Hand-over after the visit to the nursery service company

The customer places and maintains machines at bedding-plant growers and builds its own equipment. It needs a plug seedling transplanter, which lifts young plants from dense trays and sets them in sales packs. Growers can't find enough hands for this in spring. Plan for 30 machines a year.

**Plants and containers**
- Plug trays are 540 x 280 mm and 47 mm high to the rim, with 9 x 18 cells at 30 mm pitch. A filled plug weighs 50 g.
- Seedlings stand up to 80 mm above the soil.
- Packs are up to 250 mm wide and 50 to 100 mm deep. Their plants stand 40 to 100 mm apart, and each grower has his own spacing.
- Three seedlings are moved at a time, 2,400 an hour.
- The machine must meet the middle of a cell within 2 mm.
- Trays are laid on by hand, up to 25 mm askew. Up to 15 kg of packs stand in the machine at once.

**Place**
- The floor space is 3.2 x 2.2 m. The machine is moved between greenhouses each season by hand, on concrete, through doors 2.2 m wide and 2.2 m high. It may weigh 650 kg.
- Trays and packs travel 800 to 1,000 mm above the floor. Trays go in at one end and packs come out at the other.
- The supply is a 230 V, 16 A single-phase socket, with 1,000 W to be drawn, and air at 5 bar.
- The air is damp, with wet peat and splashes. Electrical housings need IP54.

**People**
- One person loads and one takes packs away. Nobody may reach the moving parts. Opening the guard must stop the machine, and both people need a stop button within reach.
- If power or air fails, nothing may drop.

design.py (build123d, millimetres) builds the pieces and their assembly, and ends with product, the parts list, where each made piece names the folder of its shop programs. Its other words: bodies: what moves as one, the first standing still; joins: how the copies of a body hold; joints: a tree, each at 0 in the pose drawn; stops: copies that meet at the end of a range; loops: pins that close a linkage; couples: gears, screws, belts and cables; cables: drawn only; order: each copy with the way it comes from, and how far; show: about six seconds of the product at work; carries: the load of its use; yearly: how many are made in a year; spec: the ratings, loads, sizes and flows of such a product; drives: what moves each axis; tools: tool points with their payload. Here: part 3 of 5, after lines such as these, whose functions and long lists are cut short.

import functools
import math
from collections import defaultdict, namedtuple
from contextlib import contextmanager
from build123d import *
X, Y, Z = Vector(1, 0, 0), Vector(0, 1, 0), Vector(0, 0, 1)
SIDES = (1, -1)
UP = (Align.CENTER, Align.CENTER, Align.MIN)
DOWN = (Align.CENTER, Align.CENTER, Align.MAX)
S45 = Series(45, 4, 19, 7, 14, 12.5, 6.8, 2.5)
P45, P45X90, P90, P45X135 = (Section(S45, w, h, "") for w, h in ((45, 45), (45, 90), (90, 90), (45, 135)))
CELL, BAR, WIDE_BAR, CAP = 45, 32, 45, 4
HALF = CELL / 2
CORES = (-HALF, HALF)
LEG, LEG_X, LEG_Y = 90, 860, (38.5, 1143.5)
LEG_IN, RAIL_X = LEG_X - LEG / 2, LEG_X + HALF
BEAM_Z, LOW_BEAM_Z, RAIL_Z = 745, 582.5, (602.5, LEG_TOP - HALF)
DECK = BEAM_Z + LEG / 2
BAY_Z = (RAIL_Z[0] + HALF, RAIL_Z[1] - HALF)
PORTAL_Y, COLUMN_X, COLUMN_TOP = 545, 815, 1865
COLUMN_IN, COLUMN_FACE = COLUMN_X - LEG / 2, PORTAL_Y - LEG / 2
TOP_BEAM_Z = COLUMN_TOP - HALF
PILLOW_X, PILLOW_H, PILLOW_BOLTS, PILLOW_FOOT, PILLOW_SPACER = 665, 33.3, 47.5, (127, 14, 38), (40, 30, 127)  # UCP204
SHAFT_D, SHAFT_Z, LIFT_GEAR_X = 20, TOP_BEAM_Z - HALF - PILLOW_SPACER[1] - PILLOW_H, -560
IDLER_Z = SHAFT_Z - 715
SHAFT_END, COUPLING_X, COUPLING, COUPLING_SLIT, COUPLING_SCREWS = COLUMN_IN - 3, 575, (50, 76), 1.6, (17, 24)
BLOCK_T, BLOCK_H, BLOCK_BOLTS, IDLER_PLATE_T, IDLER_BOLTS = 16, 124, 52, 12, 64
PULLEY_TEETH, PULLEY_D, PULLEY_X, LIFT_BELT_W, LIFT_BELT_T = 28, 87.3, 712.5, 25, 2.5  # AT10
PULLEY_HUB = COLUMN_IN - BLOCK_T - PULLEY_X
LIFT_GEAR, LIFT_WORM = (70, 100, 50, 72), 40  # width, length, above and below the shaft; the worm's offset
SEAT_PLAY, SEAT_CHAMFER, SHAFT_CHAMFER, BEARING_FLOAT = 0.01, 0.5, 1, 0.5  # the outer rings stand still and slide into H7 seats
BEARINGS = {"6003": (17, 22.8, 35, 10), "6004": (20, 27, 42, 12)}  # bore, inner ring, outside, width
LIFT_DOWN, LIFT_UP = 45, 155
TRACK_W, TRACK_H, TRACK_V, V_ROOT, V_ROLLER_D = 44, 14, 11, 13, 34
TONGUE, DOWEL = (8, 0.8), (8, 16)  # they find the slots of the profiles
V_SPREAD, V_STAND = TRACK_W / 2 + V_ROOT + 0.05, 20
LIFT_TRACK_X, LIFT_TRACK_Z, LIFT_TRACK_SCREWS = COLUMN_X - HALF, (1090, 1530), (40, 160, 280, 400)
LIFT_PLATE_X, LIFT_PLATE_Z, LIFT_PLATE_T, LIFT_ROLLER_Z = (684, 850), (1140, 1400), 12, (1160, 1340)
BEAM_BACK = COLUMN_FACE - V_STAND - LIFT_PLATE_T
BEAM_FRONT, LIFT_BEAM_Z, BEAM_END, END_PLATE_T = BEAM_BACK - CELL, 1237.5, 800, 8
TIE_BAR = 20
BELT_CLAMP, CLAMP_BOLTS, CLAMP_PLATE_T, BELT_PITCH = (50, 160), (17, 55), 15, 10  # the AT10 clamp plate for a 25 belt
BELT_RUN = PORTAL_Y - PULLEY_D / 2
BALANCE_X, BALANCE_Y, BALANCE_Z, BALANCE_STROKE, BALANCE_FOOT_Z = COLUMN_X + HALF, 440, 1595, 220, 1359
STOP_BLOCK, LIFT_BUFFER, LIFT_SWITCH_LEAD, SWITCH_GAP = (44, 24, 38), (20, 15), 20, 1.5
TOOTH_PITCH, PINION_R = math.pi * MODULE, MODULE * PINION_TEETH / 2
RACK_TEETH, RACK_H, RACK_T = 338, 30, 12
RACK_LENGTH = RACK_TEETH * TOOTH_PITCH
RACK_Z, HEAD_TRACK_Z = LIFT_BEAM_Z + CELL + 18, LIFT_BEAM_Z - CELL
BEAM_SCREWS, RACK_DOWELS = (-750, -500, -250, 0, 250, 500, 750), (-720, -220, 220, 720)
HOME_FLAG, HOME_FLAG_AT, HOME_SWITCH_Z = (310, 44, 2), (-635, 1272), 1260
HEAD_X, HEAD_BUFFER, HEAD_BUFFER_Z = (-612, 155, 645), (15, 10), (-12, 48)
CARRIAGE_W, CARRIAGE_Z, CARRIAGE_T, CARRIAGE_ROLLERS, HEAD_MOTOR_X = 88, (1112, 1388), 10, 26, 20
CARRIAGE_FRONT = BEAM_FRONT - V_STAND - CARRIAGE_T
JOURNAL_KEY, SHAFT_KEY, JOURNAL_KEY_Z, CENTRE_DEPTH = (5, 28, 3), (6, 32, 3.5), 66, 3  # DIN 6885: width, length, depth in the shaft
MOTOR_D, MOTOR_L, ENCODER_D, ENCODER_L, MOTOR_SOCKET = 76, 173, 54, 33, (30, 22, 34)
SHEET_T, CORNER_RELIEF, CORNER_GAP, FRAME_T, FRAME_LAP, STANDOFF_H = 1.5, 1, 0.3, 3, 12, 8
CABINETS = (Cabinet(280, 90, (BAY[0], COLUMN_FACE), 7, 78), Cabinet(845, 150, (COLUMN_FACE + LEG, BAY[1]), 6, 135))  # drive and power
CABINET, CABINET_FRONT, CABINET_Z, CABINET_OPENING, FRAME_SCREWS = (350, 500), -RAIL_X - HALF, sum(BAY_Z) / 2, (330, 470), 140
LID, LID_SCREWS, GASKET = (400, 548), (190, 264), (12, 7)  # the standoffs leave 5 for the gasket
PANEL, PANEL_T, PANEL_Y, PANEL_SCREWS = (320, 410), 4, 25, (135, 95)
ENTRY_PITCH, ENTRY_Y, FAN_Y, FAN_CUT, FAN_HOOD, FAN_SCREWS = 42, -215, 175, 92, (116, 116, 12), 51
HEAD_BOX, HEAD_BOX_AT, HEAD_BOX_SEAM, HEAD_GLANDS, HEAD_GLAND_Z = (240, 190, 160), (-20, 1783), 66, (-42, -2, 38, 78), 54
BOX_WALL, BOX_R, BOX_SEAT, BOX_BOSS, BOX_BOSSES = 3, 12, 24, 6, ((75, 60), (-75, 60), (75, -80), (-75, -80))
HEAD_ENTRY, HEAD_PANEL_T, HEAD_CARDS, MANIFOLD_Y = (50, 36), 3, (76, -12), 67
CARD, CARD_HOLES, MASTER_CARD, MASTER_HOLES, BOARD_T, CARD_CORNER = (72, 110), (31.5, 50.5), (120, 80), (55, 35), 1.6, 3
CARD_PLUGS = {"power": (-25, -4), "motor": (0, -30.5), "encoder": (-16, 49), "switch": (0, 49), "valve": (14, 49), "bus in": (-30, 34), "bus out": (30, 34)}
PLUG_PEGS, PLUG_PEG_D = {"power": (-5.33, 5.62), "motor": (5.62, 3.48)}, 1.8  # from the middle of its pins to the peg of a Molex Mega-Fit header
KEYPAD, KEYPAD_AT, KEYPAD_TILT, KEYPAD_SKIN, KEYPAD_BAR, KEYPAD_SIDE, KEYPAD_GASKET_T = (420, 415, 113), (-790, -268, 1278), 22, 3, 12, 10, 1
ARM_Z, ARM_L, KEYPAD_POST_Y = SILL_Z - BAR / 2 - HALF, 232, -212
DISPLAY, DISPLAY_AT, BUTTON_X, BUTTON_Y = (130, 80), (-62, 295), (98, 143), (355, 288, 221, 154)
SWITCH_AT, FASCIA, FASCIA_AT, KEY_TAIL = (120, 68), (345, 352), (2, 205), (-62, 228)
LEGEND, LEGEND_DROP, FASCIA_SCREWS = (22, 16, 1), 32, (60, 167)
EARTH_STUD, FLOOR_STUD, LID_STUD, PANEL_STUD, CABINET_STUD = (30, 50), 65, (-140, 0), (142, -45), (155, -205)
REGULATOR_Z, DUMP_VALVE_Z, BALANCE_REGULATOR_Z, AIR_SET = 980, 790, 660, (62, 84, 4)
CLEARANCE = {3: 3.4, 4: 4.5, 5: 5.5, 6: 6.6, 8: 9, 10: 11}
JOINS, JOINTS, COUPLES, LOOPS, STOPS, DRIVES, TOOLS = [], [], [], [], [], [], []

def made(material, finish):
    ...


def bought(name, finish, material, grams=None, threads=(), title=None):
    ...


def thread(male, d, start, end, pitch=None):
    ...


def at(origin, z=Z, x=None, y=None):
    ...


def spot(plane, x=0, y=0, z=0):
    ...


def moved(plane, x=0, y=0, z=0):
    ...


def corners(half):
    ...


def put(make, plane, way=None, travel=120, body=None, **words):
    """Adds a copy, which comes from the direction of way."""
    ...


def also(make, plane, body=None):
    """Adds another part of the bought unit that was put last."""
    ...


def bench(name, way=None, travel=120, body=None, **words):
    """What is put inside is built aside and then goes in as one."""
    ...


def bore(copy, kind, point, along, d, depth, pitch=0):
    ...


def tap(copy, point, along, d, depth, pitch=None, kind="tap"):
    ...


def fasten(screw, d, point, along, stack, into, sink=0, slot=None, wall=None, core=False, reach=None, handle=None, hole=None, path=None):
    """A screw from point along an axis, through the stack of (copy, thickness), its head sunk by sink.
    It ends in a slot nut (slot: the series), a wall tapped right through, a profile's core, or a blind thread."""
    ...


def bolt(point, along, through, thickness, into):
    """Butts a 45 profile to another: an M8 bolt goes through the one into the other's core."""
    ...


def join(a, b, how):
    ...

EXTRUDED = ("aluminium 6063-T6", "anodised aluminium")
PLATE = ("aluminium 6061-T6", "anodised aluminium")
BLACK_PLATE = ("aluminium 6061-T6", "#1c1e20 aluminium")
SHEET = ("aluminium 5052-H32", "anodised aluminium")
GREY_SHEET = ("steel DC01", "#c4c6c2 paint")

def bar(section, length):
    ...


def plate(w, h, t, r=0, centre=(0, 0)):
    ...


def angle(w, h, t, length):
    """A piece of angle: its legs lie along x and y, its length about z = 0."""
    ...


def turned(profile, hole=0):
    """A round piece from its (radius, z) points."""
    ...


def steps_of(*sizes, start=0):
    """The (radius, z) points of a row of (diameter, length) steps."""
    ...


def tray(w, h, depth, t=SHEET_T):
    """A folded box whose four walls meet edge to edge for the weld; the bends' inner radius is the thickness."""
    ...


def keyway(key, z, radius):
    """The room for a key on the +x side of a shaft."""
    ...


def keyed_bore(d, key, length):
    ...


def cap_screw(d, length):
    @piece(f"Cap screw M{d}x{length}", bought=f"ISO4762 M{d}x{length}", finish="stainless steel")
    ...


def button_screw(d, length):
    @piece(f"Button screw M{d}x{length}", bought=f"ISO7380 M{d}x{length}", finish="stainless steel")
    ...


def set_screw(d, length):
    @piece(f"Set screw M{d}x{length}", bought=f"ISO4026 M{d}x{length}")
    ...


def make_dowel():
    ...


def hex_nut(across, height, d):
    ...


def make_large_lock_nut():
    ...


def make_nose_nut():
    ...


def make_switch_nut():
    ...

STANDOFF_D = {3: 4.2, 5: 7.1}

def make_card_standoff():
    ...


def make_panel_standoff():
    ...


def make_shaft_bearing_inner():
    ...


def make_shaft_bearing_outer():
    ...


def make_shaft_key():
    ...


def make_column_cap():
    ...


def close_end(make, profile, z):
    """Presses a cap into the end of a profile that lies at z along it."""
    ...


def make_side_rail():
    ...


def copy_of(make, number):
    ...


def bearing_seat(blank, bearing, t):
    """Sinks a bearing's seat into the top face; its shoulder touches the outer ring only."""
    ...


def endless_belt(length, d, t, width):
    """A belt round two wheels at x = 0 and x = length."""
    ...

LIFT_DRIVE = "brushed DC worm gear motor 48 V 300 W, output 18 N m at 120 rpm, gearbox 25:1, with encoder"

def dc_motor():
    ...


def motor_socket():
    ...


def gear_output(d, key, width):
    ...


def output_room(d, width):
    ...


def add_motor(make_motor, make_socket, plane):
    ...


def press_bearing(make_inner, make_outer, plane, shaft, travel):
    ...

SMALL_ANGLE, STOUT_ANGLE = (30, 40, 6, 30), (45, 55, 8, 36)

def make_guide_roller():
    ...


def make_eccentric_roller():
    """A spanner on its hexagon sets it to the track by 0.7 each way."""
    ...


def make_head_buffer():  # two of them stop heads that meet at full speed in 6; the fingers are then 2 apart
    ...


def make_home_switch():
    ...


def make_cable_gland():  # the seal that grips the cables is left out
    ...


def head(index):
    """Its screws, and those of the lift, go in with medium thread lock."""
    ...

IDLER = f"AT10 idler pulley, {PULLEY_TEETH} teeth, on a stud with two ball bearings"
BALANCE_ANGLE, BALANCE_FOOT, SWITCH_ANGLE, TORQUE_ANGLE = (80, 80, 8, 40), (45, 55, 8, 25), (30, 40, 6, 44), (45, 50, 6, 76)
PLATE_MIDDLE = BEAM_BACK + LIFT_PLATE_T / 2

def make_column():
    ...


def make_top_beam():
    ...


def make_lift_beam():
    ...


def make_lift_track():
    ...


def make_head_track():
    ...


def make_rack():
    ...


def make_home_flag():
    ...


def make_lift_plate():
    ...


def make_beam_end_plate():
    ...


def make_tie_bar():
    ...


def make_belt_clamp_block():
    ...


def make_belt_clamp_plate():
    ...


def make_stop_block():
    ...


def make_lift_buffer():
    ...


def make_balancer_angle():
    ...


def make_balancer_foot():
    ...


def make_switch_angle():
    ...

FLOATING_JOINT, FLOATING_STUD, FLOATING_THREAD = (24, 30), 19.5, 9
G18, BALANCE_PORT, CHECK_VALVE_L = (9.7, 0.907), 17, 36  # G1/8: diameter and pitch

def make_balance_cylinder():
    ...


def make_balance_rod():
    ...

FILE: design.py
@bought("floating joint M10x1.25 for a piston rod, 0.5 mm and 5 degrees each way", "blackened steel", "steel", 70,
        [thread(True, 10, (0, 0, 0), (0, 0, -FLOATING_STUD), 1.25), thread(False, 10, (0, 0, FLOATING_JOINT[1]), (0, 0, FLOATING_JOINT[1] - FLOATING_THREAD - 2), 1.25)])
def make_floating_joint():  # its ball is drawn fixed
    with BuildPart() as part:
        add(turned(steps_of((10, FLOATING_STUD), FLOATING_JOINT, start=-FLOATING_STUD)))
        with Locations((0, 0, FLOATING_JOINT[1])):
            Hole(5, FLOATING_THREAD + 2)
    return part.part


@bought("pilot-operated check valve G1/8 with a swivel, 6 mm tube, 4 mm pilot", "nickel", "brass", 45, [thread(True, G18[0], (0, 0, 0), (0, 0, -6), G18[1])])
def make_check_valve():
    """It shuts the air in under the piston when its pilot is vented: at a stop, with the power off, or with the hose off."""
    with BuildPart() as part:
        add(turned(steps_of((G18[0], 6), (15, CHECK_VALVE_L - 8), (9, 8), start=-6)))
        with Locations((0, 0, 14)):
            Cylinder(6, 22, rotation=(-90, 0, 0), align=UP)
    return part.part


COUPLING_KEY = COUPLING[1] / 4 + 1
LONG_SHAFT, SHORT_SHAFT = ((-SHAFT_END, COUPLING_X - 0.5), (-PULLEY_X, LIFT_GEAR_X, COUPLING_X - COUPLING_KEY)), ((COUPLING_X + 0.5, SHAFT_END), (PULLEY_X,))


def keyed_shaft(ends, keys):
    with BuildPart() as part:
        with Locations((0, 0, ends[0])):
            Cylinder(SHAFT_D / 2, ends[1] - ends[0], align=UP)
        chamfer(part.edges().filter_by(GeomType.CIRCLE), SHAFT_CHAMFER)
        for z in keys:
            add(keyway(SHAFT_KEY, z, SHAFT_D / 2), mode=Mode.SUBTRACT)
    return part.part


@made("stainless steel 304", "stainless steel")
def make_long_shaft():
    return keyed_shaft(*LONG_SHAFT)


@made("stainless steel 304", "stainless steel")
def make_short_shaft():
    return keyed_shaft(*SHORT_SHAFT)


SPLIT_COUPLING = "rigid split clamp coupling, bore 20 with keyway, 50 N m"


def coupling_half(side):
    d, length = COUPLING
    with BuildPart() as part:
        add(turned(steps_of((d - 8, 6), (d, length - 12), (d - 8, 6), start=-length / 2)))
        add(keyed_bore(SHAFT_D, SHAFT_KEY, length), mode=Mode.SUBTRACT)
        split(bisect_by=Plane((side * COUPLING_SLIT / 2, 0, 0), z_dir=X * side))
    return part.part


@bought(SPLIT_COUPLING, "blackened steel", "steel")
def make_coupling_shell():
    return coupling_half(1)


@bought(SPLIT_COUPLING, "blackened steel", "steel")
def make_coupling_cap():
    return coupling_half(-1)


PILLOW, PILLOW_RING = "self-aligning pillow block bearing UCP204, sealed", (29.6, 31, 12.7)  # the ring's diameter, its length, and its short end


@bought(PILLOW, "#2b2f33 paint", "cast iron", 560)
def make_pillow_block():
    length, t, width = PILLOW_FOOT
    with BuildPart() as part:
        with BuildSketch():
            Circle(31)
            Rectangle(62, PILLOW_H, align=(Align.CENTER, Align.MIN))
            Circle(PILLOW_RING[0] / 2 + 0.1, mode=Mode.SUBTRACT)
        extrude(amount=11, both=True)
        with Locations((0, PILLOW_H - t / 2)):
            Box(length, t, width)
    return part.part


@bought(PILLOW, "steel", "steel", 90)
def make_pillow_ring():
    return turned(steps_of(PILLOW_RING[:2], start=-PILLOW_RING[2]), SHAFT_D)


@made(*PLATE)
def make_pillow_spacer():
    with BuildPart() as part:
        Box(*PILLOW_SPACER, align=UP)
    return part.part


@made(*BLACK_PLATE)
def make_bearing_block():
    return bearing_seat(plate(LEG, BLOCK_H, BLOCK_T, 8), "6004", BLOCK_T)


@made(*PLATE)
def make_idler_plate():
    """Its slots tension the belt."""
    with BuildPart() as part:
        with BuildSketch():
            RectangleRounded(LEG, 2 * IDLER_BOLTS + 44, 8)
            with GridLocations(CELL, 2 * IDLER_BOLTS, 2, 2):
                SlotCenterToCenter(10, CLEARANCE[8], rotation=90, mode=Mode.SUBTRACT)
        extrude(amount=IDLER_PLATE_T)
    return part.part


def toothed_wheel():
    width = LIFT_BELT_W + 5
    with BuildPart() as part:
        add(turned(steps_of((PULLEY_D + 6, 1.5), (PULLEY_D, width), (PULLEY_D + 6, 1.5), start=-width / 2 - 1.5)))
        with PolarLocations(PULLEY_D / 2, PULLEY_TEETH):
            Box(4.7, 5.5, width, mode=Mode.SUBTRACT)
    return part.part


@bought(f"AT10 toothed pulley, {PULLEY_TEETH} teeth, bore 20 with keyway", "#3a3e42 paint", "aluminium")
def make_lift_pulley():
    with BuildPart() as part:
        add(toothed_wheel())
        add(turned(steps_of((44, PULLEY_HUB - 3), (BEARINGS["6004"][1], 3))))
        add(keyed_bore(SHAFT_D, SHAFT_KEY, PULLEY_HUB), mode=Mode.SUBTRACT)
    return part.part


@bought(IDLER, "aluminium", "aluminium")
def make_idler_wheel():
    with BuildPart() as part:
        add(toothed_wheel())
        Cylinder(10.05, PULLEY_D, mode=Mode.SUBTRACT)
    return part.part


IDLER_STAND = COLUMN_IN - IDLER_PLATE_T - PULLEY_X


@bought(IDLER, "steel", "steel", 190, [thread(True, 12, (0, 0, IDLER_STAND), (0, 0, IDLER_STAND + 11))])
def make_idler_stud():
    return turned(steps_of((27, 4), (20, 33.4), (27, IDLER_STAND - 16.7), (12, 11), start=-20.7))


@bought("AT10 toothed belt 25 wide, steel cord, open length 1710", "#d9d9d0 plastic", "TPU")
def make_lift_belt():  # its ends meet under the clamp plate, eight teeth each; it is drawn closed and without teeth
    return endless_belt(SHAFT_Z - IDLER_Z, PULLEY_D, LIFT_BELT_T, LIFT_BELT_W)


@bought(LIFT_DRIVE, "aluminium", "aluminium", 1900)
def make_lift_gearbox():
    width, length, above, below = LIFT_GEAR
    with BuildPart() as part:
        with BuildSketch():
            with Locations((0, (above - below) / 2)):
                RectangleRounded(length, above + below, 12)
        extrude(amount=width / 2, both=True)
        with Locations(Plane((-length / 2, -LIFT_WORM, 0), z_dir=-X)):
            Cylinder(MOTOR_D / 2, 18, align=UP)
        add(output_room(SHAFT_D, width), mode=Mode.SUBTRACT)
    return part.part


@bought(LIFT_DRIVE, "blackened steel", "steel")
def make_lift_gear_output():
    return gear_output(SHAFT_D, SHAFT_KEY, LIFT_GEAR[0])


@bought(LIFT_DRIVE, "chrome", "steel", 3300)
def make_lift_motor():
    return dc_motor()


@bought(LIFT_DRIVE, "black plastic", "PA6", 30)
def make_lift_motor_socket():
    return motor_socket()


@made(*EXTRUDED)
def make_torque_angle():
    return angle(*TORQUE_ANGLE)


def stop_block(side, column, z, facing):
    """A buffer whose face lies at z and looks up or down."""
    seat = at((side * LIFT_TRACK_X, COLUMN_FACE, z - facing * (LIFT_BUFFER[1] + STOP_BLOCK[1] / 2)), -Y, y=Z * facing)
    with bench(f"stop {side} {facing}", -Y, 50):
        block = put(make_stop_block, seat)
        buffer = put(make_lift_buffer, at(spot(seat, 12, STOP_BLOCK[1] / 2, COLUMN_FACE - PLATE_MIDDLE), Z * facing), Z * facing, 14)
        tap(block, buffer.plane.origin, -Z * facing, 6, 12, kind="blind tap")
    fasten(cap_screw, 8, spot(seat, z=STOP_BLOCK[2]), Y, [(block, STOP_BLOCK[2])], column, slot=S45)
    return buffer


def lift_switch(column):
    """It looks at the back of the lift plate, which passes it before the upper buffers and cannot strike it."""
    t, z = SWITCH_ANGLE[2], LIFT_PLATE_Z[1] + LIFT_UP - LIFT_SWITCH_LEAD
    bracket = put(make_switch_angle, at((-COLUMN_IN, COLUMN_FACE, z)), X, 30)
    for u in SIDES:
        fasten(button_screw, 6, spot(bracket.plane, t, HALF, 13 * u), -X, [(bracket, t)], column, slot=S45)
    seat = at(spot(bracket.plane, 20, t), Y)
    tap(bracket, seat.origin, -Y, 8, t, 1)
    put(make_home_switch, at((seat.origin.X, BEAM_BACK + LIFT_PLATE_T + SWITCH_GAP, z), Y), Y, 30)
    put(make_switch_nut, seat, Y, 25)


def track_screw(track, z, profile):
    point, inward = spot(track.plane, 0, TRACK_H, z), -track.plane.y_dir
    bore(track, "clear", spot(track.plane, z=z), inward, CLEARANCE[6], TONGUE[1])
    fasten(cap_screw, 6, point, inward, [(track, TRACK_H)], profile, sink=6.5, slot=S45)


def balancer(side, column, lift_plate):
    """The cylinder stands on its angle and pulls through a floating joint, so that the V rollers alone guide the lift."""
    t = BALANCE_ANGLE[2]
    bracket = put(make_balancer_angle, at((side * BALANCE_X, COLUMN_FACE, BALANCE_Z - t), -X, -Y), -Y, 60)
    for dz in (32, 62):
        fasten(button_screw, 8, spot(bracket.plane, t, dz), Y, [(bracket, t)], column, slot=S45)
    foot = put(make_balancer_foot, at((side * BALANCE_X, BEAM_BACK, BALANCE_FOOT_Z), X, -Y), -Y, 60, "lift")
    for dz in (28, 45):
        fasten(button_screw, 6, spot(foot.plane, t, dz), Y, [(foot, t)], lift_plate, wall=LIFT_PLATE_T, reach=12)
    shoulder, seat = (at((side * BALANCE_X, BALANCE_Y, z)) for z in (BALANCE_Z, BALANCE_FOOT_Z))
    bore(bracket, "clear", shoulder.origin, -Z, 23, t)
    bore(foot, "clear", seat.origin, -Z, CLEARANCE[10], t)
    put(make_floating_joint, seat, Z, 30, "lift")
    put(make_large_lock_nut, at(spot(seat, z=-t), -Z), -Z, 20, "lift")
    rod_nut = moved(seat, z=FLOATING_JOINT[1])
    put(make_large_lock_nut, rod_nut, Z, 10, "lift")
    put(make_nose_nut, at(spot(shoulder, z=-t), -Z), -Y, 60)  # it is held under the angle while the rod goes through
    with bench(f"balancer {side}", Z, 260):
        cylinder = put(make_balance_cylinder, shoulder)
        also(make_balance_rod, shoulder, "lift")
        valve = put(make_check_valve, at(spot(shoulder, 0, -BALANCE_PORT, 9), -Y, X), -Y, 10)
        tap(cylinder, valve.plane.origin, Y, G18[0], 8, G18[1])


def lift_beam():
    beam = put(make_lift_beam, at((-BEAM_END, BEAM_FRONT + HALF, LIFT_BEAM_Z), X, Y))
    track = put(make_head_track, at((-BEAM_END, BEAM_FRONT, HEAD_TRACK_Z), X, y=-Y), -Y, 20)
    for x in BEAM_SCREWS:
        track_screw(track, BEAM_END + x, beam)
    heads = [head(index) for index in range(len(HEAD_X))]
    row = Vector(0, BEAM_FRONT - RACK_T, LIFT_BEAM_Z + CELL)
    with bench("rack", path=[[0, RACK_T - DOWEL[1] - 0.2, 0], [0, 0, -5], [RACK_LENGTH + 20, 0, 0]]):
        rack = put(make_rack, at((-RACK_LENGTH / 2, BEAM_FRONT, RACK_Z), -Y, X))
        for x in RACK_DOWELS:
            bore(rack, "ream", row + X * x, Y, DOWEL[0], RACK_T)
            join(put(make_dowel, at(row + X * x, Y), Y, 20), rack, "press")
    flag = put(make_home_flag, at((HOME_FLAG_AT[0], row.Y, HOME_FLAG_AT[1]), -Y, X), -X, HOME_FLAG[0] + 20)
    for x in BEAM_SCREWS:
        stack = [(flag, HOME_FLAG[2])] * (abs(x - HOME_FLAG_AT[0]) < HOME_FLAG[0] / 2) + [(rack, RACK_T)]
        fasten(button_screw, 6, Vector(x, BEAM_FRONT - sum(t for _, t in stack), row.Z), Y, stack, beam, slot=S45)
    ends, plates = {}, {}
    for side in SIDES:
        with bench(f"beam end {side}", X * side, 20):
            ends[side] = put(make_beam_end_plate, at((side * BEAM_END - (side < 0) * END_PLATE_T, BEAM_FRONT + HALF, LIFT_BEAM_Z), X, Y))
            for dz in HEAD_BUFFER_Z if side < 0 else ():
                end_buffer = put(make_head_buffer, at((-BEAM_END, CARRIAGE_FRONT + CARRIAGE_T / 2, LIFT_BEAM_Z - dz), X), X, 10)
                tap(ends[side], end_buffer.plane.origin, -X, 4, END_PLATE_T)
        for dz in (-CELL, CELL):
            fasten(button_screw, 8, (side * (BEAM_END + END_PLATE_T), BEAM_FRONT + HALF, LIFT_BEAM_Z + dz), -X * side, [(ends[side], END_PLATE_T)], beam, core=True)
        back = BEAM_BACK + LIFT_PLATE_T
        plates[side] = put(make_lift_plate, at((side * LIFT_TRACK_X, PLATE_MIDDLE + side * LIFT_PLATE_T / 2, LIFT_BEAM_Z), -Y * side, X * side), Y, 20)
        for x in (BEAM_END - 55, BEAM_END - 12):
            for dz in (-CELL, CELL):
                fasten(button_screw, 8, (side * x, back, LIFT_BEAM_Z + dz), -Y, [(plates[side], LIFT_PLATE_T)], beam, slot=S45)
        for u in SIDES:  # the eccentrics run inside the column, where key and spanner reach them on the track
            for z in LIFT_ROLLER_Z:
                roller = put(make_guide_roller if u == side else make_eccentric_roller, at((side * LIFT_TRACK_X + u * V_SPREAD, back, z), Y), Y, 12)
                tap(plates[side], roller.plane.origin, -Y, 8, LIFT_PLATE_T)
    tie = put(make_tie_bar, at((-BEAM_END, BEAM_BACK - TIE_BAR / 2, LIFT_PLATE_Z[1] - TIE_BAR / 2), X), Z, 30)
    for side in SIDES:
        fasten(cap_screw, 6, (side * PULLEY_X, BEAM_BACK + LIFT_PLATE_T, tie.plane.origin.Z), -Y, [(plates[side], LIFT_PLATE_T)], tie, wall=TIE_BAR, reach=14)
    for index, (carriage, buffer, pinion, (low, high)) in enumerate(heads):
        name = f"head {index + 1}"
        COUPLES.append({"follows": f"pinion {index + 1}", "drive": name, "ratio": math.degrees(1 / PINION_R), "between": [pinion, rack]})
        STOPS.append({"joint": name, "at": low, "between": [carriage, heads[index - 1][1] if index else end_buffer]})
        STOPS.append({"joint": name, "at": high, "between": [buffer, heads[index + 1][0] if index + 1 < len(heads) else ends[1]]})
    return plates


def cross_shaft(columns, top):
    axis = Vector(0, PORTAL_Y, SHAFT_Z)
    pulleys, blocks, pillows, spacers = {}, {}, {}, {}
    _, height, length = PILLOW_SPACER
    for side in SIDES:
        spacers[side] = put(make_pillow_spacer, at((side * PILLOW_X, PORTAL_Y - length / 2, TOP_BEAM_Z - HALF - height / 2), Y, y=Z), -Z, 40)
        for u in CORES:
            fasten(cap_screw, 8, (side * PILLOW_X, PORTAL_Y + u, SHAFT_Z + PILLOW_H), Z, [(spacers[side], height)], top, sink=11, slot=S45)
    with bench("cross shaft", -Y, 150, "shaft"):
        def key(shaft, x):
            join(put(make_shaft_key, at(axis + X * x, X, Y), Y, 10), shaft, "press")

        def set_on_shaft(hub, radius, z, length):
            way = hub.plane.y_dir
            tap(hub, spot(hub.plane, 0, radius, z), -way, 6, radius - SHAFT_D / 2 + 1)
            put(set_screw(6, length), at(spot(hub.plane, 0, SHAFT_D / 2 + length, z), way), way, 18)

        shafts = {-1: put(make_long_shaft, at(axis, X, Y))}
        key(shafts[-1], LIFT_GEAR_X)
        gear = at(axis + X * LIFT_GEAR_X, X, Y)
        case = put(make_lift_gearbox, gear, -X, SHAFT_END + LIFT_GEAR_X + 50, "frame")
        output = also(make_lift_gear_output, gear)
        add_motor(make_lift_motor, make_lift_motor_socket, at(spot(gear, -LIFT_GEAR[1] / 2 - 18, -LIFT_WORM), -Y))
        key(shafts[-1], COUPLING_X - COUPLING_KEY)
        shell = put(make_coupling_shell, at(axis + X * COUPLING_X, X, Y), X, 50)
        cap = also(make_coupling_cap, shell.plane)
        shafts[1] = put(make_short_shaft, at(axis, X, Y), X, 50)
        for v, z in corners(COUPLING_SCREWS):  # the short shaft has no key here: it is turned until the beam is level, and then clamped
            stack = [(cap, (COUPLING[0] - COUPLING_SLIT) / 2), (None, COUPLING_SLIT)]
            fasten(cap_screw, 6, spot(shell.plane, -COUPLING[0] / 2, v, z), Y, stack, shell, sink=13, wall=COUPLING[0] / 2, reach=13)
        for side in SIDES:
            join(shell, shafts[side], "clamp")
            seat = axis + X * (side * PILLOW_X)
            ring = put(make_pillow_ring, at(seat, -X * side, y=-Z), X * side, 130)  # with the bearing in the block, it carries the pulley from both sides
            pillows[side] = also(make_pillow_block, at(seat, X, Y), "frame")
            set_on_shaft(ring, PILLOW_RING[0] / 2, 14.5, 6)
            key(shafts[side], side * PULLEY_X)
            pulleys[side] = put(make_lift_pulley, at(axis + X * (side * PULLEY_X), X * side, Y), X * side, 80)
            set_on_shaft(pulleys[side], 22, 28, 10)
            press_bearing(make_shaft_bearing_inner, make_shaft_bearing_outer, moved(pulleys[side].plane, z=PULLEY_HUB), shafts[side], 20)
            blocks[side] = put(make_bearing_block, at(axis + X * (side * COLUMN_IN), -X * side, Y), X * side, 20, "frame")
    for side in SIDES:
        for u in SIDES:
            foot = spot(pillows[side].plane, u * PILLOW_BOLTS, PILLOW_H - PILLOW_FOOT[1])
            fasten(cap_screw, 10, foot, Z, [(pillows[side], PILLOW_FOOT[1])], spacers[side], wall=height, reach=21, hole=13)
        for u in CORES:
            for v in SIDES:
                fasten(cap_screw, 8, spot(blocks[side].plane, u, v * BLOCK_BOLTS, BLOCK_T), X * side, [(blocks[side], BLOCK_T)], columns[side], slot=S45)
    torque = put(make_torque_angle, at((LIFT_GEAR_X + LIFT_GEAR[0] / 2, PORTAL_Y, TOP_BEAM_Z - HALF), Y, X), X, 20)
    for u in CORES:
        fasten(button_screw, 8, spot(torque.plane, 30, TORQUE_ANGLE[2], u), Z, [(torque, TORQUE_ANGLE[2])], top, slot=S45)
        fasten(cap_screw, 6, spot(torque.plane, TORQUE_ANGLE[2], 36, u * 1.2), -X, [(torque, TORQUE_ANGLE[2])], case)
    JOINTS.append({"name": "shaft", "type": "hinge", "on": "frame", "moves": "shaft", "at": axis, "axis": [1, 0, 0]})
    # 0.95 N m x 25 x 0.75 on a pitch radius of 44.6. The worm does not lock: the two balance cylinders carry all
    # of the lift's 363 N at 4.4 bar, and their check valves hold it when the motor is cut.
    DRIVES.append({"joint": "lift", "by": [case, output], "rated": 400, "peak": 960, "speed": 560, "brake": False})
    return pulleys


def idler(side, name, column):
    centre = at((side * PULLEY_X, PORTAL_Y, IDLER_Z), X * side, Y)
    with bench(name, -X * side, 40):
        carrier = put(make_idler_plate, at((side * COLUMN_IN, PORTAL_Y, IDLER_Z), -X * side, Y))
        put(make_idler_stud, centre, -X * side, 15)
        wheel = also(make_idler_wheel, centre, name)
        tap(carrier, carrier.plane.origin, -X * side, 12, IDLER_PLATE_T)
    for u in CORES:
        for v in SIDES:
            fasten(cap_screw, 8, spot(carrier.plane, u, v * IDLER_BOLTS, IDLER_PLATE_T), X * side, [(None, IDLER_PLATE_T)], column, slot=S45)
    return wheel

def portal(middle, posts):
    columns = {}
    for side in SIDES:
        column = columns[side] = put(make_column, at((side * COLUMN_X, PORTAL_Y, DECK), Z, X * side), Z, 450)
        for dy in CORES:
            bolt((side * LIFT_TRACK_X, PORTAL_Y + dy, DECK - LEG), Z, middle, LEG, column)
            fasten(cap_screw, 8, (side * (RAIL_X + HALF), PORTAL_Y + dy, BAY_Z[1] - 66), -X * side, [(posts[side], CELL)], column, sink=16, slot=S45)
        track = put(make_lift_track, at((side * LIFT_TRACK_X, COLUMN_FACE, LIFT_TRACK_Z[0]), Z, y=-Y), -Y, 20)
        for z in LIFT_TRACK_SCREWS:
            track_screw(track, z, column)
    top = put(make_top_beam, at((-COLUMN_IN, PORTAL_Y, TOP_BEAM_Z), X, Z), Z, 60)
    for side in SIDES:
        for dy in CORES:
            bolt((side * (COLUMN_IN + LEG), PORTAL_Y + dy, TOP_BEAM_Z), -X * side, columns[side], LEG, top)
        close_end(make_column_cap, columns[side], COLUMN_TOP - DECK)
    idlers = {side: idler(side, name, columns[side]) for side, name in zip(SIDES, ("right idler", "left idler"))}
    low = {side: stop_block(side, columns[side], LIFT_PLATE_Z[0] - LIFT_DOWN, 1) for side in SIDES}
    with bench("lift", body="lift", path=[[0, 0, 400], [0, -300, 0]]):
        plates = lift_beam()
    high = {side: stop_block(side, columns[side], LIFT_PLATE_Z[1] + LIFT_UP, -1) for side in SIDES}
    lift_switch(columns[-1])
    JOINTS.insert(0, {"name": "lift", "type": "slide", "on": "frame", "moves": "lift", "at": [0, COLUMN_FACE - TRACK_V, LIFT_BEAM_Z], "axis": [0, 0, 1], "range": [-LIFT_DOWN, LIFT_UP]})
    STOPS.extend({"joint": "lift", "at": end, "between": [plates[1], buffers[1]]} for end, buffers in ((-LIFT_DOWN, low), (LIFT_UP, high)))
    pulleys = cross_shaft(columns, top)
    for side, wheel in idlers.items():
        name, centre = wheel.body, wheel.plane.origin
        belt = put(make_lift_belt, at(centre, X, Z), in_place="wound")
        back = at((centre.X, BEAM_BACK + LIFT_PLATE_T, LIFT_BEAM_Z), Y)
        gap = BELT_RUN - back.origin.Y
        block = put(make_belt_clamp_block, back, -X * side, 70, "lift")
        clamp = put(make_belt_clamp_plate, moved(back, z=gap), -X * side, 70, "lift")
        for u in SIDES:
            for v in SIDES:
                stack = [(clamp, CLAMP_PLATE_T), (None, LIFT_BELT_T), (block, gap - LIFT_BELT_T)]
                fasten(cap_screw, 8, spot(back, u * CLAMP_BOLTS[0], v * CLAMP_BOLTS[1], gap + CLAMP_PLATE_T), -Y, stack, plates[side], wall=LIFT_PLATE_T, reach=12)
        JOINTS.append({"name": name, "type": "hinge", "on": "frame", "moves": name, "at": centre, "axis": [1, 0, 0]})
        COUPLES.append({"follows": name, "drive": "shaft", "between": [pulleys[side], wheel], "belt": belt})
        if side > 0:
            COUPLES.append({"follows": "shaft", "drive": "lift", "ratio": -360 / (BELT_PITCH * PULLEY_TEETH), "between": [pulleys[side], clamp], "belt": belt})
        balancer(side, columns[side], plates[side])
    return top


# ---------------------------------------------------------------- enclosures and electrics

DIN_RAIL_L, DIN_RAIL_H, DIN_SHOULDER = 300, 7.5, 18
FRAME_H = RAIL_Z[1] - RAIL_Z[0] + 2 * FRAME_LAP


@made(*GREY_SHEET)
def make_drive_cabinet():
    return tray(*CABINET, CABINETS[0].depth)


@made(*GREY_SHEET)
def make_power_cabinet():
    return tray(*CABINET, CABINETS[1].depth)


def cabinet_frame(cabinet):
    """It lies on the outside of the rails, the leg and the post, and shuts the whole bay."""
    with BuildPart() as part:
        with BuildSketch():
            with Locations((cabinet.y - sum(cabinet.bay) / 2, 0)):
                RectangleRounded(cabinet.bay[1] - cabinet.bay[0] + 2 * FRAME_LAP, FRAME_H, 5)
            RectangleRounded(*CABINET_OPENING, 5, mode=Mode.SUBTRACT)
        extrude(amount=FRAME_T)
    return part.part


@made(*GREY_SHEET)
def make_drive_cabinet_frame():
    return cabinet_frame(CABINETS[0])


@made(*GREY_SHEET)
def make_power_cabinet_frame():
    return cabinet_frame(CABINETS[1])


@made(*GREY_SHEET)
def make_cabinet_lid():
    with BuildPart() as part:
        with BuildSketch():
            RectangleRounded(*LID, 8)
            with GridLocations(0, 2 * FAN_Y, 1, 2):
                RectangleRounded(FAN_CUT, FAN_CUT, 3, mode=Mode.SUBTRACT)
        extrude(amount=FRAME_T)
    return part.part


@bought("self-adhesive gasket strip 12 x 7, closed-cell EPDM foam, 1.7 m", "black rubber", "foam")
def make_lid_gasket():
    width, t = GASKET
    with BuildPart() as part:
        with BuildSketch():
            RectangleRounded(CABINET_OPENING[0] + 2 * width + 2, CABINET_OPENING[1] + 2 * width + 2, width + 6)
            RectangleRounded(CABINET_OPENING[0] + 2, CABINET_OPENING[1] + 2, 6, mode=Mode.SUBTRACT)
        extrude(amount=t)
    return part.part


@made(*SHEET)
def make_drive_panel():
    return plate(*PANEL, PANEL_T, 4)


@made(*SHEET)
def make_power_panel():
    return plate(*PANEL, PANEL_T, 4)


def box_shell(depth, floor):
    """A half of the head box, with a pillar for the lid's screw in each corner; its floor lies at that height."""
    width, height, _ = HEAD_BOX
    with BuildPart() as part:
        add(plate(width, height, depth, BOX_R))
        fillet(part.edges().group_by(Axis.Z)[-1 if floor else 0], BOX_WALL)
        with BuildSketch(Plane.XY.offset(0 if floor else BOX_WALL)):
            Rectangle(width - 2 * BOX_WALL, height - 2 * BOX_WALL)
            with Locations(*corners((width / 2, height / 2))):
                RectangleRounded(4 * BOX_R, 4 * BOX_R, BOX_R, mode=Mode.SUBTRACT)
        extrude(amount=depth - BOX_WALL, mode=Mode.SUBTRACT)
    return part.part


@bought("polycarbonate enclosure 240 x 190, IP66: its base, with brass inserts", "#cfd4d2 plastic", "PC", 480)
def make_head_box():
    with BuildPart() as part:
        add(box_shell(HEAD_BOX_SEAM, 0))
        with Locations(*[(x, y, BOX_WALL) for x, y in BOX_BOSSES]):
            Cylinder(5, BOX_BOSS, align=UP)
    return part.part


@bought("deep lid with a foamed-in gasket for the enclosure 240 x 190, IP66", "#cfd4d2 plastic", "PC", 450)
def make_head_box_lid():  # the gasket lies in the rim and is left out
    depth = HEAD_BOX[2] - HEAD_BOX_SEAM
    with BuildPart() as part:
        add(box_shell(depth, depth - BOX_WALL))
        with BuildSketch(Plane.XY.offset(BOX_SEAT)):
            with Locations(*corners((HEAD_BOX[0] / 2, HEAD_BOX[1] / 2))):
                RectangleRounded(4 * BOX_R - 2 * BOX_WALL, 4 * BOX_R - 2 * BOX_WALL, BOX_R - BOX_WALL)
        extrude(amount=depth, mode=Mode.SUBTRACT)
    return part.part


@made(*SHEET)
def make_head_panel():  # its corners pass the pillars
    width, height = (size - 4 * BOX_WALL for size in HEAD_BOX[:2])
    notch = 2 * BOX_R - BOX_WALL - 1
    with BuildPart() as part:
        with BuildSketch() as sketch:
            Rectangle(width, height - 2 * notch + 2)
            Rectangle(width - 2 * notch, height)
            fillet(sketch.vertices(), 3)
        extrude(amount=HEAD_PANEL_T)
    return part.part


BOX_WASHER_T = 2


@bought("sealing washer 6.4 x 18, stainless steel with EPDM bonded on", "stainless steel", "steel")
def make_box_washer():
    return turned(steps_of((18, BOX_WASHER_T)), 6.4)


@made("FR4", "green")
def make_drive_card():
    with BuildPart() as part:
        add(plate(*CARD, BOARD_T, CARD_CORNER))
        with Locations([Vector(CARD_PLUGS[plug]) + Vector(peg) for plug, peg in PLUG_PEGS.items()]):
            Hole(PLUG_PEG_D / 2)
    return part.part


@made("FR4", "green")
def make_master_card():
    return plate(*MASTER_CARD, BOARD_T, CARD_CORNER)


@bought("lock nut M20x1.5", "#55595c plastic", "PA6", 3, [thread(False, 20, (0, 0, 0), (0, 0, 6), 1.5)])
def make_fitting_nut():
    return hex_nut(26, 6, 20)


@bought("blanking plug M20x1.5", "#55595c plastic", "PA6", 5, [thread(True, 20, (0, 0, 0), (0, 0, -10), 1.5)])
def make_blanking_plug():
    return turned([*steps_of((20, 10), (34, 3), start=-10), (14, 5)])


FAN_L = 45


def louvred_filter(length):  # the filter mat behind the louvres is left out
    """Its hood lies on the lid, and its body goes through the cut-out."""
    with BuildPart() as part:
        with Locations((0, 0, -FAN_HOOD[2])):
            add(plate(*FAN_HOOD, 6))
        add(plate(FAN_CUT - 0.5, FAN_CUT - 0.5, length, 4))
        with Locations((0, 0, -8)):
            Cylinder(FAN_CUT / 2 - 3, length + 8, align=UP, mode=Mode.SUBTRACT)
        with BuildSketch(Plane.XY.offset(-FAN_HOOD[2])):
            with GridLocations(0, 8, 1, 11):
                Rectangle(FAN_CUT - 8, 4)
        extrude(amount=4, mode=Mode.SUBTRACT)
    return part.part


@bought("filter fan for a cut-out of 92, IP54, 24 V 2 W", "#c4c6c2 plastic", "ABS", 260)
def make_filter_fan():
    with BuildPart() as part:
        add(louvred_filter(FAN_L))
        with Locations((0, 0, FAN_L)):
            Cylinder(15, 25, align=DOWN)
            with PolarLocations(FAN_CUT / 4 + 6, 7):
                Box(FAN_CUT / 2 - 16, 2, 21, align=DOWN)
    return part.part


@bought("inlet filter for a cut-out of 92, IP54", "#c4c6c2 plastic", "ABS", 90)
def make_inlet_filter():
    return louvred_filter(15)


@bought("DIN rail 35 x 7.5, EN 60715", "zinc steel", "steel")
def make_din_rail():
    half = [(13.5, 0), (13.5, DIN_RAIL_H - 1), (17.5, DIN_RAIL_H - 1), (17.5, DIN_RAIL_H), (12.5, DIN_RAIL_H), (12.5, 1)]
    with BuildPart() as part:
        with BuildSketch(Plane.YZ):
            Polygon(*half, *((-u, v) for u, v in reversed(half)), align=None)
        extrude(amount=DIN_RAIL_L / 2, both=True)
    return part.part


def din_device(w, h, depth):
    """A case whose foot clips on the EN 60715 rail, with a shoulder for the terminals above and below."""
    with BuildPart() as part:
        with Locations((0, 0, 4)):
            Box(w, h, depth - DIN_SHOULDER - 4, align=UP)
            Box(w, 45, depth - 4, align=UP)
        with Locations((0, 0, DIN_RAIL_H)):
            Box(w, 35, 1, align=DOWN, mode=Mode.SUBTRACT)
            Box(w, 33.6, DIN_RAIL_H, align=DOWN, mode=Mode.SUBTRACT)
    return part.part


@bought("circuit breaker C16 with 30 mA residual current release, 2-pole, 230 V, clip on DIN rail", "#e2e2dc plastic", "PA6", 240)
def make_circuit_breaker():
    return din_device(36, 82, 70)


@bought("contactor 230 V 32 A with mirror contact and auxiliary contact, 24 V DC coil with diode, clip on DIN rail", "#4a4e52 plastic", "PA6", 490)
def make_contactor():
    return din_device(45, 78, 95)


@bought("safety relay, two channels, with feedback loop and monitored reset, 24 V, clip on DIN rail", "#e0b816 plastic", "PA6", 190)
def make_safety_relay():
    return din_device(22.5, 96, 120)


@bought("power supply 230 V to 24 V 2.5 A, clip on DIN rail", "#8e9294 plastic", "PA6", 190)
def make_logic_supply():
    return din_device(52.5, 90, 55)


@bought("terminal blocks 6 mm2 with earth terminals, clip on DIN rail", "#8e9294 plastic", "PA6", 120)
def make_terminal_blocks():
    return din_device(50, 56, 46)


def fuse_holder():
    return din_device(18, 78, 62)


@bought("fuse holder 1P+N with a slow 8 A fuse, 125 V DC, clip on DIN rail", "#e2e2dc plastic", "PA6", 60)
def make_drive_fuse_holder():
    return fuse_holder()


@bought("fuse holder 1P+N with a slow 4 A fuse, 125 V DC, clip on DIN rail", "#e2e2dc plastic", "PA6", 60)
def make_head_fuse_holder():
    return fuse_holder()


@bought("fuse holder with a 2 A fuse, clip on DIN rail", "#e2e2dc plastic", "PA6", 60)
def make_bus_fuse_holder():
    return fuse_holder()


DRIVE_SUPPLY, HEAD_SUPPLY, CHOPPER, TERMINAL_STEP = (290, 140, 41), (237, 100, 41), (100, 80, 30), 14


def chassis_unit(w, h, t):
    """A flat case that is screwed on from behind, with a step for the terminals at each end."""
    with BuildPart() as part:
        Box(w, h, t - TERMINAL_STEP, align=UP)
        Box(w - 2 * TERMINAL_STEP, h, t, align=UP)
    return part.part


@bought("power supply 230 V to 48 V 32 A, fanless, with soft start and remote off", "aluminium", "aluminium", 2500)
def make_drive_supply():
    return chassis_unit(*DRIVE_SUPPLY)


@bought("power supply 230 V to 24 V 31 A, fanless, with soft start and remote off", "aluminium", "aluminium", 1400)
def make_head_supply():
    return chassis_unit(*HEAD_SUPPLY)


@bought("brake chopper with its resistor, set to 52 V, 25 W mean, 30 A peak", "black paint", "aluminium", 350)
def make_drive_chopper():
    return chassis_unit(*CHOPPER)


@bought("brake chopper with its resistor, set to 26 V, 25 W mean, 30 A peak", "black paint", "aluminium", 350)
def make_head_chopper():
    return chassis_unit(*CHOPPER)


@bought("ring terminal M5 for the earth wire, with a serrated washer", "brass", "copper")
def make_earth_lug():
    return plate(11, 24, 1, 5, (0, 6.5))


@bought("ring terminal M8 for the earth wire, with a serrated washer that bites through the anodising", "brass", "copper")
def make_frame_lug():
    return plate(17, 27, 2, 8, (0, 5))


VALVES = (84, 44, 6)


@bought("manifold of three 5/2 solenoid valves with a common exhaust, 24 V 1 W", "aluminium", "aluminium", 380)
def make_valve_manifold():
    with BuildPart() as part:
        Box(*VALVES, align=UP)
        with GridLocations(20, 0, 3, 1):
            Box(18, VALVES[1], 48, align=UP)
    return part.part


INLET = "IEC 60309 inlet and connector, 230 V 16 A, IP67"
INLET_Z, INLET_OUT = 1088, 36


@bought(INLET, "#1f4fb0 plastic", "PA6", 190)
def make_mains_inlet():
    with BuildPart() as part:
        add(plate(78, 96, 6, 5))
        with BuildSketch(Plane.YZ):
            Polygon((-48, 0), (26, 0), (18, 56), (-20, 70), (-48, 70), align=None)
        extrude(amount=35, both=True)
    return part.part


@bought(INLET, "#b8b8b2 plastic", "PA6", 130)
def make_mains_connector():
    return turned([(29, 0), (29, 26), (25, 30), (25, 62), (21, 66), (21, 88)])


@bought(INLET, "#1f4fb0 plastic", "PA6", 25)
def make_connector_nut():
    return turned([(23, 0), (23, 22), (15, 30)])


AIR_BODY = (52, 40, 60)


def air_unit():
    with BuildPart() as part:
        add(plate(*AIR_SET, 3))
        Box(*AIR_BODY, align=UP)
    return part.part


@bought("air filter regulator G1/4 with gauge and pressure switch, 5 bar", "#7c8084 paint", "zinc", 620)
def make_filter_regulator():
    with BuildPart() as part:
        add(air_unit())
        with Locations(Plane((0, 0, 36), z_dir=Y)):
            add(turned([(6, -125), (6, -112), (19, -100), (19, 20), (16, 24), (15, 66)]))
        Cylinder(20, 78, align=UP)
    return part.part


@bought("3/2 dump and soft-start valve G1/4, normally exhausting, with silencer, 24 V 2 W", "#7c8084 paint", "aluminium", 380)
def make_dump_valve():
    with BuildPart() as part:
        add(air_unit())
        Box(22, 30, 88, align=UP)
        with Locations((0, 0, 36)):
            Cylinder(8, 58, rotation=(90, 0, 0), align=UP)
    return part.part


@bought("precision air regulator G1/4, relieving, with gauge, set to 4.4 bar", "#7c8084 paint", "zinc", 420)
def make_balance_regulator():
    with BuildPart() as part:
        add(air_unit())
        add(turned(steps_of((36, 80), (26, 20))))
        with Locations((0, 0, 36)):
            Cylinder(20, 44, rotation=(0, 90, 0), align=UP)
    return part.part


@made(*EXTRUDED)
def make_keypad_arm():
    return bar(P45, ARM_L)


@made(*EXTRUDED)
def make_arm_angle():
    return angle(*STOUT_ANGLE)


KEYPAD_SIN, KEYPAD_COS = math.sin(math.radians(KEYPAD_TILT)), math.cos(math.radians(KEYPAD_TILT))
KEYPAD_POST_H = KEYPAD_AT[2] - (KEYPAD_POST_Y - KEYPAD_AT[1]) * KEYPAD_SIN / KEYPAD_COS - ARM_Z - HALF
KEYPAD_DEPTH = KEYPAD[2] - 2 * (KEYPAD_SKIN + KEYPAD_GASKET_T)


@made(*PLATE)
def make_keypad_post():
    rise = HALF * KEYPAD_SIN / KEYPAD_COS
    with BuildPart() as part:
        with BuildSketch(Plane.XZ):
            Polygon((-HALF, 0), (HALF, 0), (HALF, KEYPAD_POST_H - rise), (-HALF, KEYPAD_POST_H + rise), align=None)
        extrude(amount=HALF, both=True)
    return part.part


@made(*EXTRUDED)
def make_keypad_floor():
    with BuildPart() as part:
        Box(KEYPAD_BAR, KEYPAD_DEPTH, KEYPAD[0] - 2 * KEYPAD_SIDE, align=UP)
    return part.part


@made(*EXTRUDED)
def make_keypad_roof():
    with BuildPart() as part:
        Box(KEYPAD_BAR, KEYPAD_DEPTH, KEYPAD[0] - 2 * KEYPAD_SIDE, align=UP)
    return part.part


@made(*EXTRUDED)
def make_keypad_side():
    with BuildPart() as part:
        with BuildSketch():
            Rectangle(KEYPAD_DEPTH, KEYPAD_SIDE)
            with Locations((0, KEYPAD_SIDE / 2)):
                with GridLocations(21, 0, 4, 1):
                    Rectangle(3, 2, mode=Mode.SUBTRACT)
        extrude(amount=KEYPAD[1])
    return part.part


@made("aluminium 5052-H32", "#e4e8e8 paint")
def make_keypad_front():
    with BuildPart() as part:
        add(plate(*KEYPAD[:2], KEYPAD_SKIN, 2, (0, KEYPAD[1] / 2)))
        with BuildSketch():
            with Locations(DISPLAY_AT):
                RectangleRounded(*DISPLAY, 3)
            with Locations(KEY_TAIL):
                SlotOverall(34, 4)
        extrude(amount=KEYPAD_SKIN, mode=Mode.SUBTRACT)
    return part.part


@made(*SHEET)
def make_keypad_back():
    return plate(*KEYPAD[:2], KEYPAD_SKIN, 2, (0, KEYPAD[1] / 2))


@bought("gasket 420 x 415 cut from 2 mm closed-cell EPDM foam, self-adhesive", "black rubber", "foam")
def make_keypad_gasket():  # it is drawn pressed to half its thickness
    with BuildPart() as part:
        add(plate(*KEYPAD[:2], KEYPAD_GASKET_T, 2, (0, KEYPAD[1] / 2)))
        with BuildSketch():
            with Locations((0, KEYPAD[1] / 2)):
                Rectangle(KEYPAD[0] - 2 * KEYPAD_SIDE, KEYPAD[1] - 2 * KEYPAD_BAR)
        extrude(amount=KEYPAD_GASKET_T, mode=Mode.SUBTRACT)
    return part.part


TERMINAL = "membrane keypad with four function keys and a window"
FOIL_T = 0.8


@bought(TERMINAL, "#3c4044 plastic", "PC", 110)
def make_fascia():
    with BuildPart() as part:
        with BuildSketch():
            with Locations(FASCIA_AT):
                RectangleRounded(*FASCIA, 4)
        extrude(amount=FOIL_T)
    return part.part


@bought(TERMINAL, "#c3c7c4 plastic", "PC", 90)
def make_key_membrane():
    with BuildPart() as part:
        with BuildSketch():
            with Locations((DISPLAY_AT[0], FASCIA_AT[1])):
                RectangleRounded(200, FASCIA[1] - 36, 3)
            with Locations(DISPLAY_AT):
                RectangleRounded(DISPLAY[0] + 8, DISPLAY[1] + 8, 5, mode=Mode.SUBTRACT)
        extrude(amount=FOIL_T)
        with BuildSketch():
            with Locations((DISPLAY_AT[0], 128)):
                with GridLocations(29, 28, 6, 5):
                    RectangleRounded(21, 19, 3)
        extrude(amount=2 * FOIL_T)
    return part.part


@bought("self-adhesive legend plate 22 x 16", "#e8dcc0 plastic", "PC")
def make_legend_plate():
    return plate(*LEGEND, 1)


@bought(TERMINAL, "clear", "PC")
def make_display_window():
    return plate(DISPLAY[0] - 4, DISPLAY[1] - 4, FOIL_T, 3)


@bought("graphic display module 240 x 128, 5 V", "#93a0a0 plastic", "PC", 120)
def make_display_module():
    with BuildPart() as part:
        add(plate(DISPLAY[0] + 16, DISPLAY[1] + 16, 10))
        add(plate(DISPLAY[0] - 1, DISPLAY[1] - 1, 10 + KEYPAD_SKIN, 3))
    return part.part


M22 = [thread(True, 22, (0, 0, 0), (0, 0, -12), 1.5)]


def panel_device(*front):
    """IEC 60947-5-1: it goes through a hole of 22.5."""
    return turned([*steps_of((20, 38), (22, 12), (29, 4), start=-50), *front])


@bought("pilot lamp 22 mm, white, LED 24 V", "white plastic", "PC", 25, M22)
def make_power_lamp():
    return panel_device((14, 10), (8, 15))


@bought("push button 22 mm, green, two NO contacts, 24 V", "#2f9a72 plastic", "PC", 30, M22)
def make_green_button():
    return panel_device((14, 11), (11, 11), (11, 13))


@bought("push button 22 mm, red, 24 V", "#d8343c plastic", "PC", 30, M22)
def make_red_button():
    return panel_device((14, 11), (11, 11), (11, 13))


@bought("emergency stop button 22 mm, two NC contacts, 24 V", "#d8343c plastic", "PC", 55, M22)
def make_emergency_stop():
    return panel_device((12, 4), (12, 20), (22, 22), (22, 30), (13, 35))


STOP_STATION, STOP_BOX = "emergency stop station, two NC contacts, 24 V, IP65", (68, 68, 54)


@bought(STOP_STATION, "#e6c21c plastic", "PC", 140)
def make_stop_box():
    with BuildPart() as part:
        add(plate(STOP_BOX[0], STOP_BOX[1] + 14, 4, 4, (0, 7)))
        add(plate(*STOP_BOX, 6))
    return part.part


@bought(STOP_STATION, "#d8343c plastic", "PC", 40)
def make_stop_knob():
    return turned([(14, 0), (14, 16), (20, 18), (20, 26), (12, 31)])


@bought("selector switch 22 mm, 24 V", "black plastic", "PC", 35, M22)
def make_selector_switch():
    with BuildPart() as part:
        add(panel_device((13, 10)))
        Box(7, 26, 24, align=UP)
    return part.part


MAIN_SWITCH = "main switch 2-pole 230 V 20 A, lockable"


@bought(MAIN_SWITCH, "#e6c21c plastic", "PA6", 90, M22)
def make_main_switch():
    with BuildPart() as part:
        add(panel_device())
        add(plate(62, 62, 6, 5))
    return part.part


@bought(MAIN_SWITCH, "#c02a30 plastic", "PA6", 25)
def make_main_switch_knob():
    with BuildPart() as part:
        Cylinder(25, 12, align=UP)
        Box(62, 12, 30, align=UP)
    return part.part


@bought("ring nut M22x1.5", "black plastic", "PA6", 3, [thread(False, 22, (0, 0, 0), (0, 0, 6), 1.5)])
def make_ring_nut():
    return turned(steps_of((29, 6)), 22)


def standoff(make, d, sheet, plane, x, y, t):
    """Presses a standoff in from the sheet's far face, which is the plane."""
    bore(sheet, "ream", spot(plane, x, y), plane.z_dir, STANDOFF_D[d], t)
    join(put(make, moved(plane, x, y), -plane.z_dir, STANDOFF_H + 2), sheet, "press")


def on_standoffs(make, plane, holes, t, sheet, sheet_t):
    for x, y in holes:
        standoff(make_card_standoff, 3, sheet, plane, x, y, sheet_t)
    card = put(make, moved(plane, z=STANDOFF_H), plane.z_dir, 80)
    for x, y in holes:
        fasten(cap_screw, 3, spot(card.plane, x, y, t), -plane.z_dir, [(card, t)], None, reach=6.5)
    return card


LUGS = {}


def earth_stud(name, sheet, plane, x, y, t):
    """A standoff pressed into bare metal takes the earth wire and nothing else."""
    standoff(make_panel_standoff, 5, sheet, plane, x, y, t)
    lug = LUGS[name] = put(make_earth_lug, moved(plane, x, y, STANDOFF_H), plane.z_dir, 20)
    fasten(cap_screw, 5, spot(lug.plane, z=1), -plane.z_dir, [(lug, 1)], None, reach=7)


def entry(sheet, point, out, t, make=make_cable_gland):
    bore(sheet, "clear", point, -out, 20.5, t)
    put(make, at(point, out), out, 14)
    put(make_fitting_nut, at(point - out * t, -out), -out, 11 - t)


def din_rail(panel, y, devices, gap):
    """The devices, each with its width, stand in a row about the middle of the rail."""
    rail = put(make_din_rail, moved(panel.plane, 0, y, PANEL_T), panel.plane.z_dir, 20)
    for u in SIDES:
        fasten(button_screw, 4, spot(rail.plane, u * (DIN_RAIL_L / 2 - 7), 0, 1), -rail.plane.z_dir, [(rail, 1)], panel, wall=PANEL_T, reach=5)
    x = -(sum(width + gap for _, width in devices) - gap) / 2
    for make, width in devices:
        join(put(make, moved(rail.plane, x + width / 2), rail.plane.z_dir, 20), rail, "snap")
        x += width + gap


def on_panel(make, size, panel, x, y):
    out = panel.plane.z_dir
    unit = put(make, moved(panel.plane, x, y, PANEL_T), out, 20)
    for u, v in corners((size[0] / 2 - 25, size[1] / 2 - 15)):
        fasten(button_screw, 4, spot(unit.plane, u, v, -PANEL_T), out, [(panel, PANEL_T)], unit, reach=6)


def drive_panel(panel):
    for x in (-90, 0, 90):
        on_standoffs(make_drive_card, moved(panel.plane, x, 40), corners(CARD_HOLES), BOARD_T, panel, PANEL_T)
    for make, x in ((make_drive_chopper, -95), (make_head_chopper, 95)):
        on_panel(make, CHOPPER, panel, x, 155)
    fuses = [make_drive_fuse_holder] * 3 + [make_head_fuse_holder] * 3 + [make_bus_fuse_holder]
    din_rail(panel, -115, [(make_terminal_blocks, 50)] * 2 + [(make, 18) for make in fuses], 3)


def power_panel(panel):
    on_panel(make_drive_supply, DRIVE_SUPPLY, panel, 0, 125)
    on_panel(make_head_supply, HEAD_SUPPLY, panel, 0, -5)
    din_rail(panel, -135, [(make_circuit_breaker, 36), (make_contactor, 45), (make_contactor, 45), (make_safety_relay, 22.5), (make_logic_supply, 52.5), (make_terminal_blocks, 50)], 5)


def cabinet_plane(which):
    return at((CABINET_FRONT + CABINETS[which].depth, CABINETS[which].y, CABINET_Z), -X, y=Z)


def entry_point(which, number):
    return spot(cabinet_plane(which), ((CABINETS[which].entries - 1) / 2 - number) * ENTRY_PITCH, ENTRY_Y)


def cabinet(which, make_box, make_frame, make_panel, equip):
    """It is built and wired on the bench, and goes into its bay from outside with 20 to spare over and under it."""
    plane, depth, name = cabinet_plane(which), CABINETS[which].depth, make_box.title
    mouth = moved(plane, z=depth)
    lid_screws = [*corners(LID_SCREWS), *((u * LID_SCREWS[0], 0) for u in SIDES), *((0, v * LID_SCREWS[1]) for v in SIDES)]
    panel_screws = [(u * PANEL_SCREWS[0], row * PANEL_SCREWS[1]) for u in SIDES for row in range(-2, 3)]
    with bench(name, -X, depth + 60):
        with bench(f"{name} weldment"):  # TIG, down the four corners and all round the frame
            box = put(make_box, plane)
            frame = put(make_frame, mouth, -X, 20)
            join(box, frame, "weld")
        for u, v in lid_screws:
            standoff(make_panel_standoff, 5, frame, mouth, u, v, FRAME_T)
        earth_stud((which, "body"), box, plane, *CABINET_STUD, SHEET_T)
        for number in range(CABINETS[which].entries):
            entry(box, entry_point(which, number), X, SHEET_T)
        with bench(f"{name} panel", -X, depth + 20):
            panel = put(make_panel, moved(plane, 0, PANEL_Y, SHEET_T + STANDOFF_H - PANEL_T))
            for u, v in panel_screws:
                standoff(make_panel_standoff, 5, panel, at(spot(panel.plane, z=PANEL_T), X, y=Z), u, v, PANEL_T)
            earth_stud((which, "panel"), panel, panel.plane, *PANEL_STUD, PANEL_T)
            equip(panel)
        for u, v in panel_screws:  # with thread sealant
            fasten(button_screw, 5, spot(plane, u, PANEL_Y + v), -X, [(box, SHEET_T)], None, reach=7)
        with bench(f"{name} lid", -X, FAN_L + 10):
            lid = put(make_cabinet_lid, at(spot(mouth, z=STANDOFF_H + FRAME_T), X, y=Z))
            earth_stud((which, "lid"), lid, lid.plane, *LID_STUD, FRAME_T)
            for make, y in ((make_filter_fan, FAN_Y), (make_inlet_filter, -FAN_Y)):
                vent = put(make, moved(lid.plane, y=y), -X, FAN_L + 5)
                for u, v in corners((FAN_SCREWS, FAN_SCREWS)):
                    fasten(button_screw, 4, spot(vent.plane, u, v, FRAME_T), -X, [(lid, FRAME_T)], vent, reach=7)
            join(put(make_lid_gasket, moved(lid.plane, z=FRAME_T), X, 20), lid, "glue")
        for u, v in lid_screws:
            fasten(button_screw, 5, spot(mouth, u, v, STANDOFF_H + FRAME_T), X, [(lid, FRAME_T)], None, reach=7)
    for z, rail in zip(RAIL_Z, (copy_of(make_side_rail, 2), copy_of(make_side_rail, 4))):
        for u in SIDES:
            fasten(button_screw, 6, spot(mouth, u * FRAME_SCREWS, z - CABINET_Z, FRAME_T), X, [(frame, FRAME_T)], rail, slot=S45)
